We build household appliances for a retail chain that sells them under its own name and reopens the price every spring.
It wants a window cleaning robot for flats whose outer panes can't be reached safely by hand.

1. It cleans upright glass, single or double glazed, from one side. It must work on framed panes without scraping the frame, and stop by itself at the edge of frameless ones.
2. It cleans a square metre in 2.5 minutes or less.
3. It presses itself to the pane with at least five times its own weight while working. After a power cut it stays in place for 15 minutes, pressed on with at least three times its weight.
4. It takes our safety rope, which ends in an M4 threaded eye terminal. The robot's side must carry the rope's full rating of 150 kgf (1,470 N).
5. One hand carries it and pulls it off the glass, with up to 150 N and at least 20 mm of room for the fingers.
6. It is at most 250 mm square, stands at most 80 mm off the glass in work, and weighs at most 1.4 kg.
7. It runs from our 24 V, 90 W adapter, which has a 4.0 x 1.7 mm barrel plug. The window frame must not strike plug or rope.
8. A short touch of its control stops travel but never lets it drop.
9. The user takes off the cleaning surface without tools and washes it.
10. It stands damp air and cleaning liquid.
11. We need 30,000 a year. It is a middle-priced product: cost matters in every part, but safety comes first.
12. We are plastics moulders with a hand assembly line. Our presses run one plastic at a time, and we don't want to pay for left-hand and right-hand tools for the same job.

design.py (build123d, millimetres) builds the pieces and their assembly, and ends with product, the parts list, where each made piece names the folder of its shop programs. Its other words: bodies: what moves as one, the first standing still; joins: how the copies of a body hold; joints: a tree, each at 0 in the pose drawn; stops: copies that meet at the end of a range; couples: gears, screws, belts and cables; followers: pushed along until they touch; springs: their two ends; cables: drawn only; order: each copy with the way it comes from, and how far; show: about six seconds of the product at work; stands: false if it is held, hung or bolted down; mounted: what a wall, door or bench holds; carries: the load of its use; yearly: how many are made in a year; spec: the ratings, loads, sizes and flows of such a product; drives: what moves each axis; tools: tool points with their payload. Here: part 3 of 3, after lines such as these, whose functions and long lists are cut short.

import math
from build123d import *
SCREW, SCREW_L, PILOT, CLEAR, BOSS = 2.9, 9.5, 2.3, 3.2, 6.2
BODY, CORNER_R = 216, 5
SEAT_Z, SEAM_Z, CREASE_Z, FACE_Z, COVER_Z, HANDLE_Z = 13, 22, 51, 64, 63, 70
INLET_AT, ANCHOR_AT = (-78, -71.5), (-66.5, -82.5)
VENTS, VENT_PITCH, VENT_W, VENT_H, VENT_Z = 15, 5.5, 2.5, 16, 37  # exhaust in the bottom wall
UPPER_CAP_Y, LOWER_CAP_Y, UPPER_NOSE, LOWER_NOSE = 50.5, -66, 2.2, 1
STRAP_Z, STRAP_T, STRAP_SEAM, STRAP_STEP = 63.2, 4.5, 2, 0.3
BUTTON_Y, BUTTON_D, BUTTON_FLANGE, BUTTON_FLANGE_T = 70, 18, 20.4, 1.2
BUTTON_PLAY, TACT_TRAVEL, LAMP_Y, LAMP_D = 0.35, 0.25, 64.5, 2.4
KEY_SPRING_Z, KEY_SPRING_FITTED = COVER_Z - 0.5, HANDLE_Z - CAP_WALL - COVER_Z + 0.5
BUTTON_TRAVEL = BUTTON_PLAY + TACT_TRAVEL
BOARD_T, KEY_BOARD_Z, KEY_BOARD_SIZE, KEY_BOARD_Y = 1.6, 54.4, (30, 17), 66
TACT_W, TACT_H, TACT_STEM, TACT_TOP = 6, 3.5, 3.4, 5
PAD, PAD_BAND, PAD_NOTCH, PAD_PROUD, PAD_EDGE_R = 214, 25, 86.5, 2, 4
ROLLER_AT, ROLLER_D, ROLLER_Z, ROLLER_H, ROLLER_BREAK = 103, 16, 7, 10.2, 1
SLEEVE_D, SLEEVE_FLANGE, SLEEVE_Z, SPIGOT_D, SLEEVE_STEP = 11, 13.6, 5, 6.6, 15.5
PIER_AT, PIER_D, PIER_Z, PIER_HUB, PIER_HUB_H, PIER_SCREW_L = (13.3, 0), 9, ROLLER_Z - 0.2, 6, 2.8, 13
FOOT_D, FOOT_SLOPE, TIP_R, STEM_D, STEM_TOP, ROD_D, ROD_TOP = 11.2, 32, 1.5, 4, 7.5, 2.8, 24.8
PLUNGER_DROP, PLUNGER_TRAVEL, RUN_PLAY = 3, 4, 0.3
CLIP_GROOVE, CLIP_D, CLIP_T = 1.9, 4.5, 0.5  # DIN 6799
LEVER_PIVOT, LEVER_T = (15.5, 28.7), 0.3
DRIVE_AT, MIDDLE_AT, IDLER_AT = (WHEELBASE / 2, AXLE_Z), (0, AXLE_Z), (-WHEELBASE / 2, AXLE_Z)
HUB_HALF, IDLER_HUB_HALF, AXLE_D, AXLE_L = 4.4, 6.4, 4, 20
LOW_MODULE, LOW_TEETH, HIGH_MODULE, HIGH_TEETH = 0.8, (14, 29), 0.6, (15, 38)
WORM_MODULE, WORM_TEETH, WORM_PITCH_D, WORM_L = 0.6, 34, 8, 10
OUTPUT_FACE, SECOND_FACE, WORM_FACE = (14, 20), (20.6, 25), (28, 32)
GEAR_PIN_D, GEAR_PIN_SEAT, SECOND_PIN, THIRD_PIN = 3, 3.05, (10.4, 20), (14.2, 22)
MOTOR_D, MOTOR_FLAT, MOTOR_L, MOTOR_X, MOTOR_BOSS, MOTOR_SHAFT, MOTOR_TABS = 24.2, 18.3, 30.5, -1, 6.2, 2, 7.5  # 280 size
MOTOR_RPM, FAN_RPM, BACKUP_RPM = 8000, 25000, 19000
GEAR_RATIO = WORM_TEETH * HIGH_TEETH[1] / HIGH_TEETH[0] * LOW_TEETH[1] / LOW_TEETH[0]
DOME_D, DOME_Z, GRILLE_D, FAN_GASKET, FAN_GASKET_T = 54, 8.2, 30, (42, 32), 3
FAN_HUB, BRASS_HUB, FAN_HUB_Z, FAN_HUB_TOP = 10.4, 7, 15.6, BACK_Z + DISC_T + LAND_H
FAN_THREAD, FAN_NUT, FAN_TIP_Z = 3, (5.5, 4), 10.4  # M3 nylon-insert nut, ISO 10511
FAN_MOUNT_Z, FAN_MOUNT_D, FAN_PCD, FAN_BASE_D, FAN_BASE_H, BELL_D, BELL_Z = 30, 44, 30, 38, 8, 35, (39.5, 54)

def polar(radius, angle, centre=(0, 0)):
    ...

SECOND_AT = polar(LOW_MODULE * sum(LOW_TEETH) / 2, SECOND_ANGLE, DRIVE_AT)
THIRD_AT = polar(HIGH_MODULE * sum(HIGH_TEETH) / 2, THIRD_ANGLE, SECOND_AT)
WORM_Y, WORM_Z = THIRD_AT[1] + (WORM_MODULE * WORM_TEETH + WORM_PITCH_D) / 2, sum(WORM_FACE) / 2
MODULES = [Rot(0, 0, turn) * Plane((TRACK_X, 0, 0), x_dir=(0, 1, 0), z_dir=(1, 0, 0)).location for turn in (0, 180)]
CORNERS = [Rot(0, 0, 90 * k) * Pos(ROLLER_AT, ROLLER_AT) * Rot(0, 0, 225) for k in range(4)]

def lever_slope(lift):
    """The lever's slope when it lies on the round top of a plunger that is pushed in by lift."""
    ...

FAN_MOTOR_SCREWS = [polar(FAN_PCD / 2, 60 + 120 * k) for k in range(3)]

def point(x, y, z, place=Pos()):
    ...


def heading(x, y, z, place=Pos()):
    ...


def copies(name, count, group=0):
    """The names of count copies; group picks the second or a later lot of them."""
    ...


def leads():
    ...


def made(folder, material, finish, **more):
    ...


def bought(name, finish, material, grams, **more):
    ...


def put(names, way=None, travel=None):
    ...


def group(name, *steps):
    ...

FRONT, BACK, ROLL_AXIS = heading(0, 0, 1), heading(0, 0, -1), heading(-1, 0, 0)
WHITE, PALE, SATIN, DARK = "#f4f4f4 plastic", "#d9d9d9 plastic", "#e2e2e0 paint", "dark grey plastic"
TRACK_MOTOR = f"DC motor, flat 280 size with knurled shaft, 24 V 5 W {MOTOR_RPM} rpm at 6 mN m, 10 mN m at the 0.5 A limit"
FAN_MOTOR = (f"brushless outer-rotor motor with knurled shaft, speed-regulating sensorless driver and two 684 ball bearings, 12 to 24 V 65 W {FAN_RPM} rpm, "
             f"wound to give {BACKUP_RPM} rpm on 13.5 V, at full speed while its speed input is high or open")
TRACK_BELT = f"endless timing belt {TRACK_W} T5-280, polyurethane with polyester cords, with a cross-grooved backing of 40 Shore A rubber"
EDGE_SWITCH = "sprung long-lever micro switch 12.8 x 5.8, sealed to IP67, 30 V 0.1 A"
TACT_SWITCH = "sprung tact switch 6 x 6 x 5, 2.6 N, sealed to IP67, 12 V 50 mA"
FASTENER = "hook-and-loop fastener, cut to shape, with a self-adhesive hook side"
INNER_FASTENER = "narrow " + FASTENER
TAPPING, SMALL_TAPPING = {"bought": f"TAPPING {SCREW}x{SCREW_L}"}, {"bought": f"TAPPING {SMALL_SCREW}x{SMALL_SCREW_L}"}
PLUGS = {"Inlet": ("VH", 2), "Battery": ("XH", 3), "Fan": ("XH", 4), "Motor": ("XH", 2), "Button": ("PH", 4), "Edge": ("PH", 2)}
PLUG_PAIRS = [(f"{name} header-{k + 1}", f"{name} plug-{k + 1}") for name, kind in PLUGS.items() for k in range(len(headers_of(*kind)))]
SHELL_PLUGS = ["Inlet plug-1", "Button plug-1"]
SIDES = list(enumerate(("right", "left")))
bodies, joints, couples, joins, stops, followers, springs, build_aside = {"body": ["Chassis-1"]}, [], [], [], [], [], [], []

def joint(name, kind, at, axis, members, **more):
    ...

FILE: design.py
for k, side in SIDES:
    module, n = MODULES[k], k + 1
    sprocket, idler, middle = copies("Sprocket", 2, k), copies("Idler", 2, 2 * k), copies("Idler", 2, 2 * k + 1)
    wheels, axles, bushes = (sprocket, idler, middle), copies("Idler axle", 2, k), copies("Bush", 2, k)
    bearing = [f"Worm bearing inner-{n}", f"Worm bearing outer-{n}"]
    outer, inner = heading(0, 0, 1, module), heading(0, 0, -1, module)
    joint(f"{side} track", "hinge", point(*DRIVE_AT, 0, module), ROLL_AXIS, [*sprocket, f"Drive shaft-{n}", f"Output gear-{n}"])
    joint(f"{side} idler", "hinge", point(*IDLER_AT, 0, module), ROLL_AXIS, idler)
    joint(f"{side} middle wheel", "hinge", point(*MIDDLE_AT, 0, module), ROLL_AXIS, middle)
    joint(f"{side} second gear", "hinge", point(*SECOND_AT, SECOND_FACE[0], module), ROLL_AXIS, [f"Second gear-{n}"])
    joint(f"{side} worm wheel", "hinge", point(*THIRD_AT, WORM_FACE[0], module), ROLL_AXIS, [f"Worm wheel-{n}"])
    joint(f"{side} motor", "hinge", point(MOTOR_X, WORM_Y, WORM_Z, module), heading(0, -1, 0), [f"Track motor shaft-{n}", f"Worm-{n}", bearing[0]])
    couples += [
        {"follows": f"{side} second gear", "drive": f"{side} track", "ratio": -LOW_TEETH[1] / LOW_TEETH[0], "between": [f"Second gear-{n}", f"Output gear-{n}"]},
        {"follows": f"{side} worm wheel", "drive": f"{side} second gear", "ratio": -HIGH_TEETH[1] / HIGH_TEETH[0], "between": [f"Worm wheel-{n}", f"Second gear-{n}"]},
        {"follows": f"{side} motor", "drive": f"{side} worm wheel", "ratio": WORM_TEETH, "between": [f"Worm-{n}", f"Worm wheel-{n}"]},
        *[{"follows": f"{side} {wheel}", "drive": f"{side} track", "between": [halves[half], sprocket[half]], "belt": f"Track ring-{n}"}
          for half, (wheel, halves) in enumerate((("idler", idler), ("middle wheel", middle)))]]
    # The pins are shut in between two blind seats, and the shaft's collar keeps each bush on its flange.
    joins += [*[[*halves, "weld"] for halves in wheels], [f"Worm-{n}", f"Track motor shaft-{n}", "press"], [bearing[0], f"Worm-{n}", "press"],
              [bushes[0], f"Track frame-{n}", "press"], [bushes[1], f"Track cover-{n}", "press"], [f"Track gasket-{n}", "Chassis-1", "glue"]]
    build_aside += [
        group(f"{side} belt", put([f"Track ring-{n}", f"Track tread-{n}"]),
              put([halves[0] for halves in wheels], outer, 15), put([halves[1] for halves in wheels], inner, 15)),
        group(f"{side} worm", put(f"Worm-{n}"), put(bearing, heading(-1, 0, 0, module), 10)),
        group(f"{side} cover", put(f"Track cover-{n}"), put(bushes[1], outer, 20)),
        group(f"{side} motor", put([f"Track motor-{n}", f"Track motor shaft-{n}"]), put(f"@{side} worm", heading(1, 0, 0, module), 20)),
        group(f"{side} module", put(f"Track frame-{n}"), put([bushes[0], *axles], inner, 25), put(f"Drive shaft-{n}", inner, 35),
              put(f"@{side} belt", inner, 25), put(f"@{side} cover", inner, 20), put(copies("Track cover screw", 2, k), inner, 25),
              put([f"Second gear pin-{n}", f"Worm wheel pin-{n}"], outer, 25), put(f"Output gear-{n}", outer, 25), put(f"Second gear-{n}", outer, 25),
              put(f"Worm wheel-{n}", outer, 20), put(f"@{side} motor", outer, 20),
              put(f"Gear cover-{n}", outer, 30), put(copies("Gear cover screw", 3, k), outer, 40))]

for k, corner in enumerate(CORNERS):
    n = k + 1
    joint(f"roller {n}", "hinge", point(0, 0, ROLLER_Z + ROLLER_H / 2, corner), FRONT, [f"Roller-{n}"])
    joint(f"plunger {n}", "slide", point(0, 0, SLEEVE_STEP, corner), FRONT, [f"Plunger-{n}", f"Plunger clip-{n}"], range=[0, PLUNGER_TRAVEL])
    joint(f"edge lever {n}", "hinge", point(LEVER_PIVOT[0], 0, LEVER_PIVOT[1], corner), heading(0, 1, 0, corner), [f"Edge lever-{n}"],
          range=[-1, math.ceil(lever_slope(0) - lever_slope(PLUNGER_TRAVEL))])
    stops += [{"joint": f"plunger {n}", "at": 0, "between": [f"Plunger clip-{n}", f"Roller sleeve-{n}"]},
              {"joint": f"plunger {n}", "at": PLUNGER_TRAVEL, "between": [f"Plunger-{n}", f"Roller sleeve-{n}"]}]
    followers.append({"joint": f"edge lever {n}", "between": [f"Edge lever-{n}", f"Plunger-{n}"], "toward": -1})
    springs.append({"copy": f"Plunger spring-{n}", "from": [f"plunger {n}", point(0, 0, STEM_TOP, corner)], "to": ["body", point(0, 0, SLEEVE_STEP, corner)]})
    joins += [[f"Plunger clip-{n}", f"Plunger-{n}", "snap"], [f"Edge switch-{n}", f"Edge board-{n}", "solder"]]
    build_aside += [group(f"roller {n}", put(f"Roller sleeve-{n}"), put(f"Roller-{n}", FRONT, 20)),
                    group(f"edge sensor {n}", put(f"Edge board-{n}"), put([f"Edge switch-{n}", f"Edge lever-{n}"], BACK, 10))]

joint("fan", "hinge", point(0, 0, FAN_MOUNT_Z), FRONT, ["Fan rotor-1", "Impeller hub-1", "Impeller-1", "Impeller shroud-1", "Impeller nut-1"])
joint("button", "slide", point(0, BUTTON_Y, HANDLE_Z), BACK, ["Button-1"], range=[0, BUTTON_TRAVEL])
springs.append({"copy": "Button spring-1", "from": ["body", point(0, BUTTON_Y, KEY_SPRING_Z)], "to": ["button", point(0, BUTTON_Y, KEY_SPRING_Z + KEY_SPRING_FITTED)]})
joint("tact stem", "slide", point(0, BUTTON_Y, KEY_BOARD_Z + BOARD_T + TACT_H), BACK, ["Tact stem-1"], range=[0, TACT_TRAVEL])
followers.append({"joint": "tact stem", "between": ["Tact stem-1", "Button-1"], "toward": -1})

product = {
    "name": "Window cleaning robot",
    "yearly": 30000,
    "pieces": {
        "Chassis": made("chassis", "ABS", WHITE),
        "Top shell": made("top_shell", "ABS", WHITE),
        "Round cover": made("round_cover", "ABS", "#ececec plastic"),
        "Upper cap": made("upper_cap", "ABS", SATIN),
        "Lower cap": made("lower_cap", "ABS", SATIN),

        "Strap": made("strap", "TPU", "#88bddd plastic"),
        "Button": made("button", "PC", PALE),
        "Button spring": made("button_spring", "stainless steel 304", "stainless steel"),
        "Port ring": made("port_ring", "ABS", "#ececec plastic"),
        "Side insert": made("side_insert", "ABS", "#ececec plastic"),
        "Vent mesh": made("vent_mesh", "fabric", "black fabric"),
        "Pad cloth": made("pad_cloth", "fabric", "#9a9a9a fabric"),
        "Pad foam": made("pad_foam", "foam", "light grey foam"),
        "Loop backing": bought(FASTENER, "grey fabric", "fabric", 4.5),
        "Hook tape": bought(FASTENER, "white fabric", "fabric", 4),
        "Inner loop backing": bought(INNER_FASTENER, "grey fabric", "fabric", 2),
        "Inner hook tape": bought(INNER_FASTENER, "white fabric", "fabric", 2),
        "Pad gasket": made("pad_gasket", "foam", "black foam"),
        "Roller": made("roller", "acetal (POM)", PALE),
        "Roller sleeve": made("roller_sleeve", "ABS", PALE),
        "Plunger": made("plunger", "acetal (POM)", PALE),
        "Plunger spring": made("plunger_spring", "stainless steel 304", "stainless steel"),
        "Plunger clip": {"bought": f"DIN6799 {CLIP_GROOVE}"},
        "Edge board": made("edge_board", "FR4", "green plastic"),
        "Edge switch": bought(EDGE_SWITCH, "black plastic", "PBT-GF30", 0.6),
        "Edge lever": bought(EDGE_SWITCH, "stainless steel", "stainless steel 304", 0.1),
        "Track frame": made("track_frame", "PC-ABS", DARK),
        "Track cover": made("track_cover", "PC-ABS", DARK),
        "Gear cover": made("gear_cover", "PC-ABS", DARK),
        "Track gasket": made("track_gasket", "foam", "black foam"),
        "Track ring": bought(TRACK_BELT, "#404040 plastic", "TPU", 8),
        "Track tread": bought(TRACK_BELT, "#707070 rubber", "rubber", 11),
        "Sprocket": made("sprocket", "PC", "light grey plastic"),
        "Idler": made("idler", "acetal (POM)", "white plastic"),
        "Idler axle": {"bought": f"ISO2338 {AXLE_D}x{AXLE_L}", "material": "stainless steel 304"},
        "Drive shaft": made("drive_shaft", "stainless steel 303", "stainless steel"),
        "Bush": made("bush", "sintered bronze", "bronze"),
        "Output gear": made("output_gear", "sintered steel", "steel"),
        "Second gear": made("second_gear", "PA6-GF30", "#e8dfc0 plastic"),
        "Worm wheel": made("worm_wheel", "acetal (POM)", "white plastic"),
        "Second gear pin": {"bought": f"ISO2338 {GEAR_PIN_D}x{SECOND_PIN[1]}"},
        "Worm wheel pin": {"bought": f"ISO2338 {GEAR_PIN_D}x{THIRD_PIN[1]}"},
        "Worm": made("worm", "brass C360", "brass"),
        "Worm bearing inner": {"bought": "BEARING 684"},
        "Worm bearing outer": {"bought": "BEARING 684"},
        "Track motor": bought(TRACK_MOTOR, "zinc steel", "steel", 44),
        "Track motor shaft": bought(TRACK_MOTOR, "steel", "steel", 1.3),
        "Fan gasket": made("fan_gasket", "foam", "black foam"),
        "Fan volute": made("fan_volute", "ABS", "black plastic"),
        "Fan lid": made("fan_lid", "ABS", "black plastic"),
        "Impeller": made("impeller", "PA6-GF30", "grey plastic"),
        "Impeller hub": made("impeller_hub", "brass C360", "brass"),
        "Impeller shroud": made("impeller_shroud", "PA6-GF30", "grey plastic"),
        "Fan stator": bought(FAN_MOTOR, "aluminium", "aluminium", 72,
                             threads=[{"male": False, "d": 3, "pitch": 0.5, "from": [x, y, FAN_MOUNT_Z], "to": [x, y, FAN_MOUNT_Z + 6]} for x, y in FAN_MOTOR_SCREWS]),
        "Fan rotor": bought(FAN_MOTOR, "zinc steel", "steel", 35,
                            threads=[{"male": True, "d": FAN_THREAD, "pitch": 0.5, "from": [0, 0, FAN_TIP_Z], "to": [0, 0, FAN_HUB_Z + 0.5]}]),
        "Impeller nut": {"bought": f"ISO10511 M{FAN_THREAD}"},
        "Fan bearing": bought(FAN_MOTOR, "steel", "steel", 1),
        "Fan motor screw": {"bought": "ISO7045 M3x6"},  # bought with a locking patch on the thread, which the name can't say
        "Battery": bought("lithium polymer battery 4S 14.8 V 700 mAh with protection board, balancer and thermistor", "#2a5caa plastic", "plastic", 80),
        "Battery cushion": made("cushion", "foam", "black foam"),
        "Main board": made("main_board", "FR4", "green plastic"),
        "Button board": made("button_board", "FR4", "green plastic"),
        **{f"{name} header": bought(f"JST {series} board header, {count} ways", "#f0ead6 plastic", "PA6", 0.2 * count) for name, (series, count) in PLUGS.items()},
        **{f"{name} plug": bought(f"JST {series} crimp plug, {count} ways", "white plastic", "PA6", 0.15 * count) for name, (series, count) in PLUGS.items()},
        "Pressure sensor": bought("gauge pressure sensor, -10 to 0 kPa, 3.3 V, SOP-6 with port", "black plastic", "plastic", 0.5),
        "Pressure tube": bought("silicone tube 2.5 x 4.5", "clear", "silicone", 0.1),
        "Tact switch": bought(TACT_SWITCH, "black plastic", "plastic", 0.25),
        "Tact stem": bought(TACT_SWITCH, "black plastic", "plastic", 0.05),
        "Power socket": bought("DC socket 4.0 x 1.7 with flange, 24 V 5 A", "black plastic", "PBT-GF30", 3),
        "Rope anchor": made("rope_anchor", "cold-heading steel C10C", "#ececec paint", inside="blackened steel"),
        "Sleeve screw": {"bought": f"TAPPING {SCREW}x{PIER_SCREW_L}"},
        **{f"{name} screw": TAPPING for name in ("Track cover", "Gear cover", "Module", "Volute", "Fan", "Board", "Cover", "Shell")},
        **{f"{name} screw": SMALL_TAPPING for name in ("Edge", "Button board", "Socket", "Cap")},
    },
    "bodies": bodies,
    # Pad, gaskets, cushions and the tube are drawn at their free size, into what squeezes them
    "joins": joins + [
        ["Port ring-1", "Top shell-1", "glue"], ["Vent mesh-1", "Top shell-1", "glue"],
        ["Pad foam-1", "Pad cloth-1", "glue"], ["Loop backing-1", "Pad cloth-1", "sew"], ["Hook tape-1", "Chassis-1", "glue"],
        ["Inner loop backing-1", "Pad cloth-1", "sew"], ["Inner hook tape-1", "Chassis-1", "glue"], ["Pad gasket-1", "Chassis-1", "glue"],
        ["Impeller-1", "Impeller hub-1", "overmould"], ["Impeller hub-1", "Fan rotor-1", "press"],
        ["Impeller shroud-1", "Impeller-1", "weld"], ["Fan gasket-1", "Chassis-1", "glue"],
        ["Battery cushion-1", "Chassis-1", "glue"], ["Battery cushion-2", "Battery-1", "glue"], ["Rope anchor-1", "Chassis-1", "glue"],
        ["Pressure sensor-1", "Main board-1", "solder"], ["Pressure tube-1", "Chassis-1", "press"], ["Pressure tube-1", "Pressure sensor-1", "press"],
        ["Tact switch-1", "Button board-1", "solder"],
        *[[socket, "Main board-1", "solder"] for socket, _ in PLUG_PAIRS],
        *[[body, socket, "press"] for socket, body in PLUG_PAIRS],  # the plugs hold by their contacts and a latch ridge
    ],
    "joints": joints,
    "stops": stops + [{"joint": "button", "at": 0, "between": ["Button-1", "Upper cap-1"]},
                      {"joint": "button", "at": BUTTON_TRAVEL, "between": ["Button-1", "Tact stem-1"]}],
    "couples": couples,
    "followers": followers,
    "springs": springs,
    # Fan: at a leak of 8 l/s its wheel gives 3.9 kPa, and belly gap, grille, outlet and vents take 1 kPa of that.
    #   2.9 kPa on 0.03 square metres press the robot on with 87 N, for 0.019 N m and 63 W.
    # Pad and plungers take 15 N of it, or 10 to 19 N with a pad that is 1 mm thin or thick. The tracks keep 72 N.
    # Climbing asks 20 N of the tracks, which a friction of 0.3 gives, or 0.2 N m each.
    # Turning on the spot asks 0.43 N m each at a friction of 0.8; the robot sinks 26 mm in a quarter turn, which the next lane allows for.
    # Each track: 6 mN m x 178 at 42% (greased for life, the worm on its ball bearing) gives 0.45 N m; 8000 rpm gives 45 rpm and 82 mm/s.
    "drives": [*[{"joint": f"{side} track", "by": [f"Track motor-{k + 1}", f"Track motor shaft-{k + 1}"],
                  "rated": 0.45, "peak": 0.75, "speed": round(MOTOR_RPM * 6 / GEAR_RATIO)} for k, side in SIDES],
               {"joint": "fan", "by": ["Fan stator-1", "Fan rotor-1"], "rated": 0.02, "peak": 0.03, "speed": FAN_RPM * 6}],
    "tools": [{"on": "Pad cloth-1", "at": point(0, PAD / 2 - PAD_BAND / 2, 0), "payload_kg": 0}],
    # Rails
    #   24 V 3.75 A: outside adapter, power socket, inlet lead, J1, 5 A fuse F1.
    #   14.8 V 2 A: battery, battery lead with thermistor, J2, 4 A fuse F2, switch Q7. U6 charges it with 0.3 A to 16.7 V in under 3 hours.
    #     On the battery the tracks stop and the fan runs at 19000 rpm and 28 W, which holds the robot with 50 N for 20 minutes.
    #     Q7 conducts only while the fan runs, so a robot that is put away keeps its charge.
    #   VBUS, 13.5 to 24 V 3.6 A: the higher of the two, through switch Q5 or diode D2, so that a power cut never stops the fan.
    #   3.3 V 0.2 A: step-down converter U2, from VBUS.
    # Loads
    #   Fan motor, 2.6 A: VBUS, switch Q1, J3, fan lead with speed and tacho cores; its driver is in its base.
    #     Q1 latches itself on, so the fan runs on at full speed through a reset of the controller.
    #   Track motors, 0.5 A peak each: H-bridges U3 and U4 with current shunts, J4 and J5, motor leads.
    #   Edge switches: J6 to J9, one controller input each. Button and lamp: J10. A short press stops the tracks, a long one opens Q1.
    #     The tracks run only while U7 reads suction, so that they can't draw a finger in.
    #   Inertial sensor U5, pressure sensor U7, radio receiver U8 and buzzer BZ1 are on the main board.
    "cables": leads(),
    "order": [
        *build_aside,
        group("impeller", put("Impeller hub-1"), put("Impeller-1", BACK, 12), put("Impeller shroud-1", BACK, 10)),
        group("fan", put("Fan lid-1"), put(["Fan stator-1", "Fan rotor-1", *copies("Fan bearing", 2)], FRONT, 25), put(copies("Fan motor screw", 3), BACK, 20),
              put("@impeller", BACK, 18), put("Impeller nut-1", BACK, 10), put("Fan volute-1", BACK, 20), put(copies("Volute screw", 4), FRONT, 40)),
        group("main board", put("Main board-1"), put([socket for socket, _ in PLUG_PAIRS], FRONT, 10), put("Pressure sensor-1", BACK, 10),
              put("Pressure tube-1", BACK, 10)),
        group("button board", put("Button board-1"), put(["Tact switch-1", "Tact stem-1"], FRONT, 10)),
        group("handle", put("Upper cap-1"), put("Button-1", BACK, 15), put("Strap-1", BACK, 15), put("Lower cap-1", FRONT, 15)),
        group("cover", put("Round cover-1"), put("Button spring-1", FRONT, 10), put("@handle", FRONT, 15), put(copies("Cap screw", 5), BACK, 30),
              put("@button board", BACK, 20), put(copies("Button board screw", 2), BACK, 25)),
        group("shell", put("Top shell-1"), put("Port ring-1", FRONT, 10), put("Vent mesh-1", BACK, 45), put("Power socket-1", BACK, 45),
              put(copies("Socket screw", 2), BACK, 45), put("@cover", FRONT, 30), put(copies("Cover screw", 8), BACK, 45)),
        group("pad", put("Pad cloth-1"), put("Pad foam-1", FRONT, 15), put(["Loop backing-1", "Hook tape-1"], FRONT, 15),
              put(["Inner loop backing-1", "Inner hook tape-1"], FRONT, 15)),
        put("Chassis-1"),
        *[put(f"@roller {n}", BACK, 25) for n in range(1, 5)], put(copies("Sleeve screw", 4), BACK, 20),
        put(copies("Plunger spring", 4), BACK, 20), put(copies("Plunger", 4), BACK, 30),
        *[put(f"Plunger clip-{k + 1}", heading(1, 0, 0, corner), 8) for k, corner in enumerate(CORNERS)],
        *[put(f"@edge sensor {n}", FRONT, 25) for n in range(1, 5)], put(copies("Edge screw", 4), FRONT, 20),
        put("Rope anchor-1", BACK, 68), put(copies("Side insert", 2), FRONT, 35),
        put([*copies("Track gasket", 2), "Fan gasket-1", "Battery cushion-1"], FRONT, 45),
        put("@right module", FRONT, 65), put("@left module", FRONT, 65), put(copies("Module screw", 10), FRONT, 55),
        put("@fan", FRONT, 55), put(copies("Fan screw", 3), FRONT, 45),
        put("Battery-1", FRONT, 55), put("Battery cushion-2", FRONT, 25),
        put("@main board", FRONT, 40), put(copies("Board screw", 4), FRONT, 40),
        put([body for _, body in PLUG_PAIRS if body not in SHELL_PLUGS], FRONT, 30),
        # The shell stands on its top wall beside the chassis while its two leads are plugged in
        put(SHELL_PLUGS, FRONT, 30), put("@shell", FRONT, 50), put(copies("Shell screw", 8), BACK, 55),
        put("Pad gasket-1", BACK, 15), put("@pad", BACK, 20),
    ],
    "show": [
        {"move": {"button": BUTTON_TRAVEL}, "seconds": 0.3},
        {"move": {"button": 0, "fan": 720, **{f"plunger {n}": PLUNGER_DROP for n in range(1, 5)}}, "seconds": 0.7},
        {"move": {"fan": 3600, "right track": 540, "left track": 540, "roller 1": -1180, "roller 4": -1180}, "seconds": 2, "steady": True},
        {"move": {"fan": 5760, "right track": 840, "left track": 240}, "seconds": 1.5, "steady": True},
        {"move": {"fan": 6480, "right track": 975, "left track": 375, "plunger 1": 0, "plunger 2": 0}, "seconds": 0.5, "steady": True},
        {"move": {"fan": 7920, "right track": 705, "left track": 105, "plunger 1": PLUNGER_DROP, "plunger 2": PLUNGER_DROP}, "seconds": 1, "steady": True},
    ],
    # The rope's rating of 150 kgf, on the line from the robot's centre of mass through the eye
    "carries": [{"on": ["Rope anchor-1"], "newtons": 1470, "way": heading(*Vector(*ANCHOR_AT, 40).normalized())}],
    "stands": False,
    "mounted": ["Pad cloth-1", *copies("Track tread", 2)],  # nothing is fastened: suction presses these on the pane
    "spec": {
        "size": [220, HANDLE_Z + PLUNGER_DROP, 220],
        "grams": 1240, "volts": 24, "watts": 90,
        "loads": [{"on": "Strap-1", "newtons": 150, "way": FRONT, "at": point(0, (UPPER_CAP_Y + LOWER_CAP_Y) / 2, STRAP_Z)},  # pulled off by the handle
                  {"on": "Rope anchor-1", "newtons": 1470, "way": FRONT, "at": point(*ANCHOR_AT, FACE_Z)}],  # the rope's rating, along the anchor
        "mates": [["Rope anchor-1", "M4"]],
        "flows": [{"of": "air", "bar": 0.03, "in": point(*polar(9, 30), DOME_Z - 1), "out": point(0, 1 - BODY / 2, VENT_Z), "bore": 2}],
    },
}
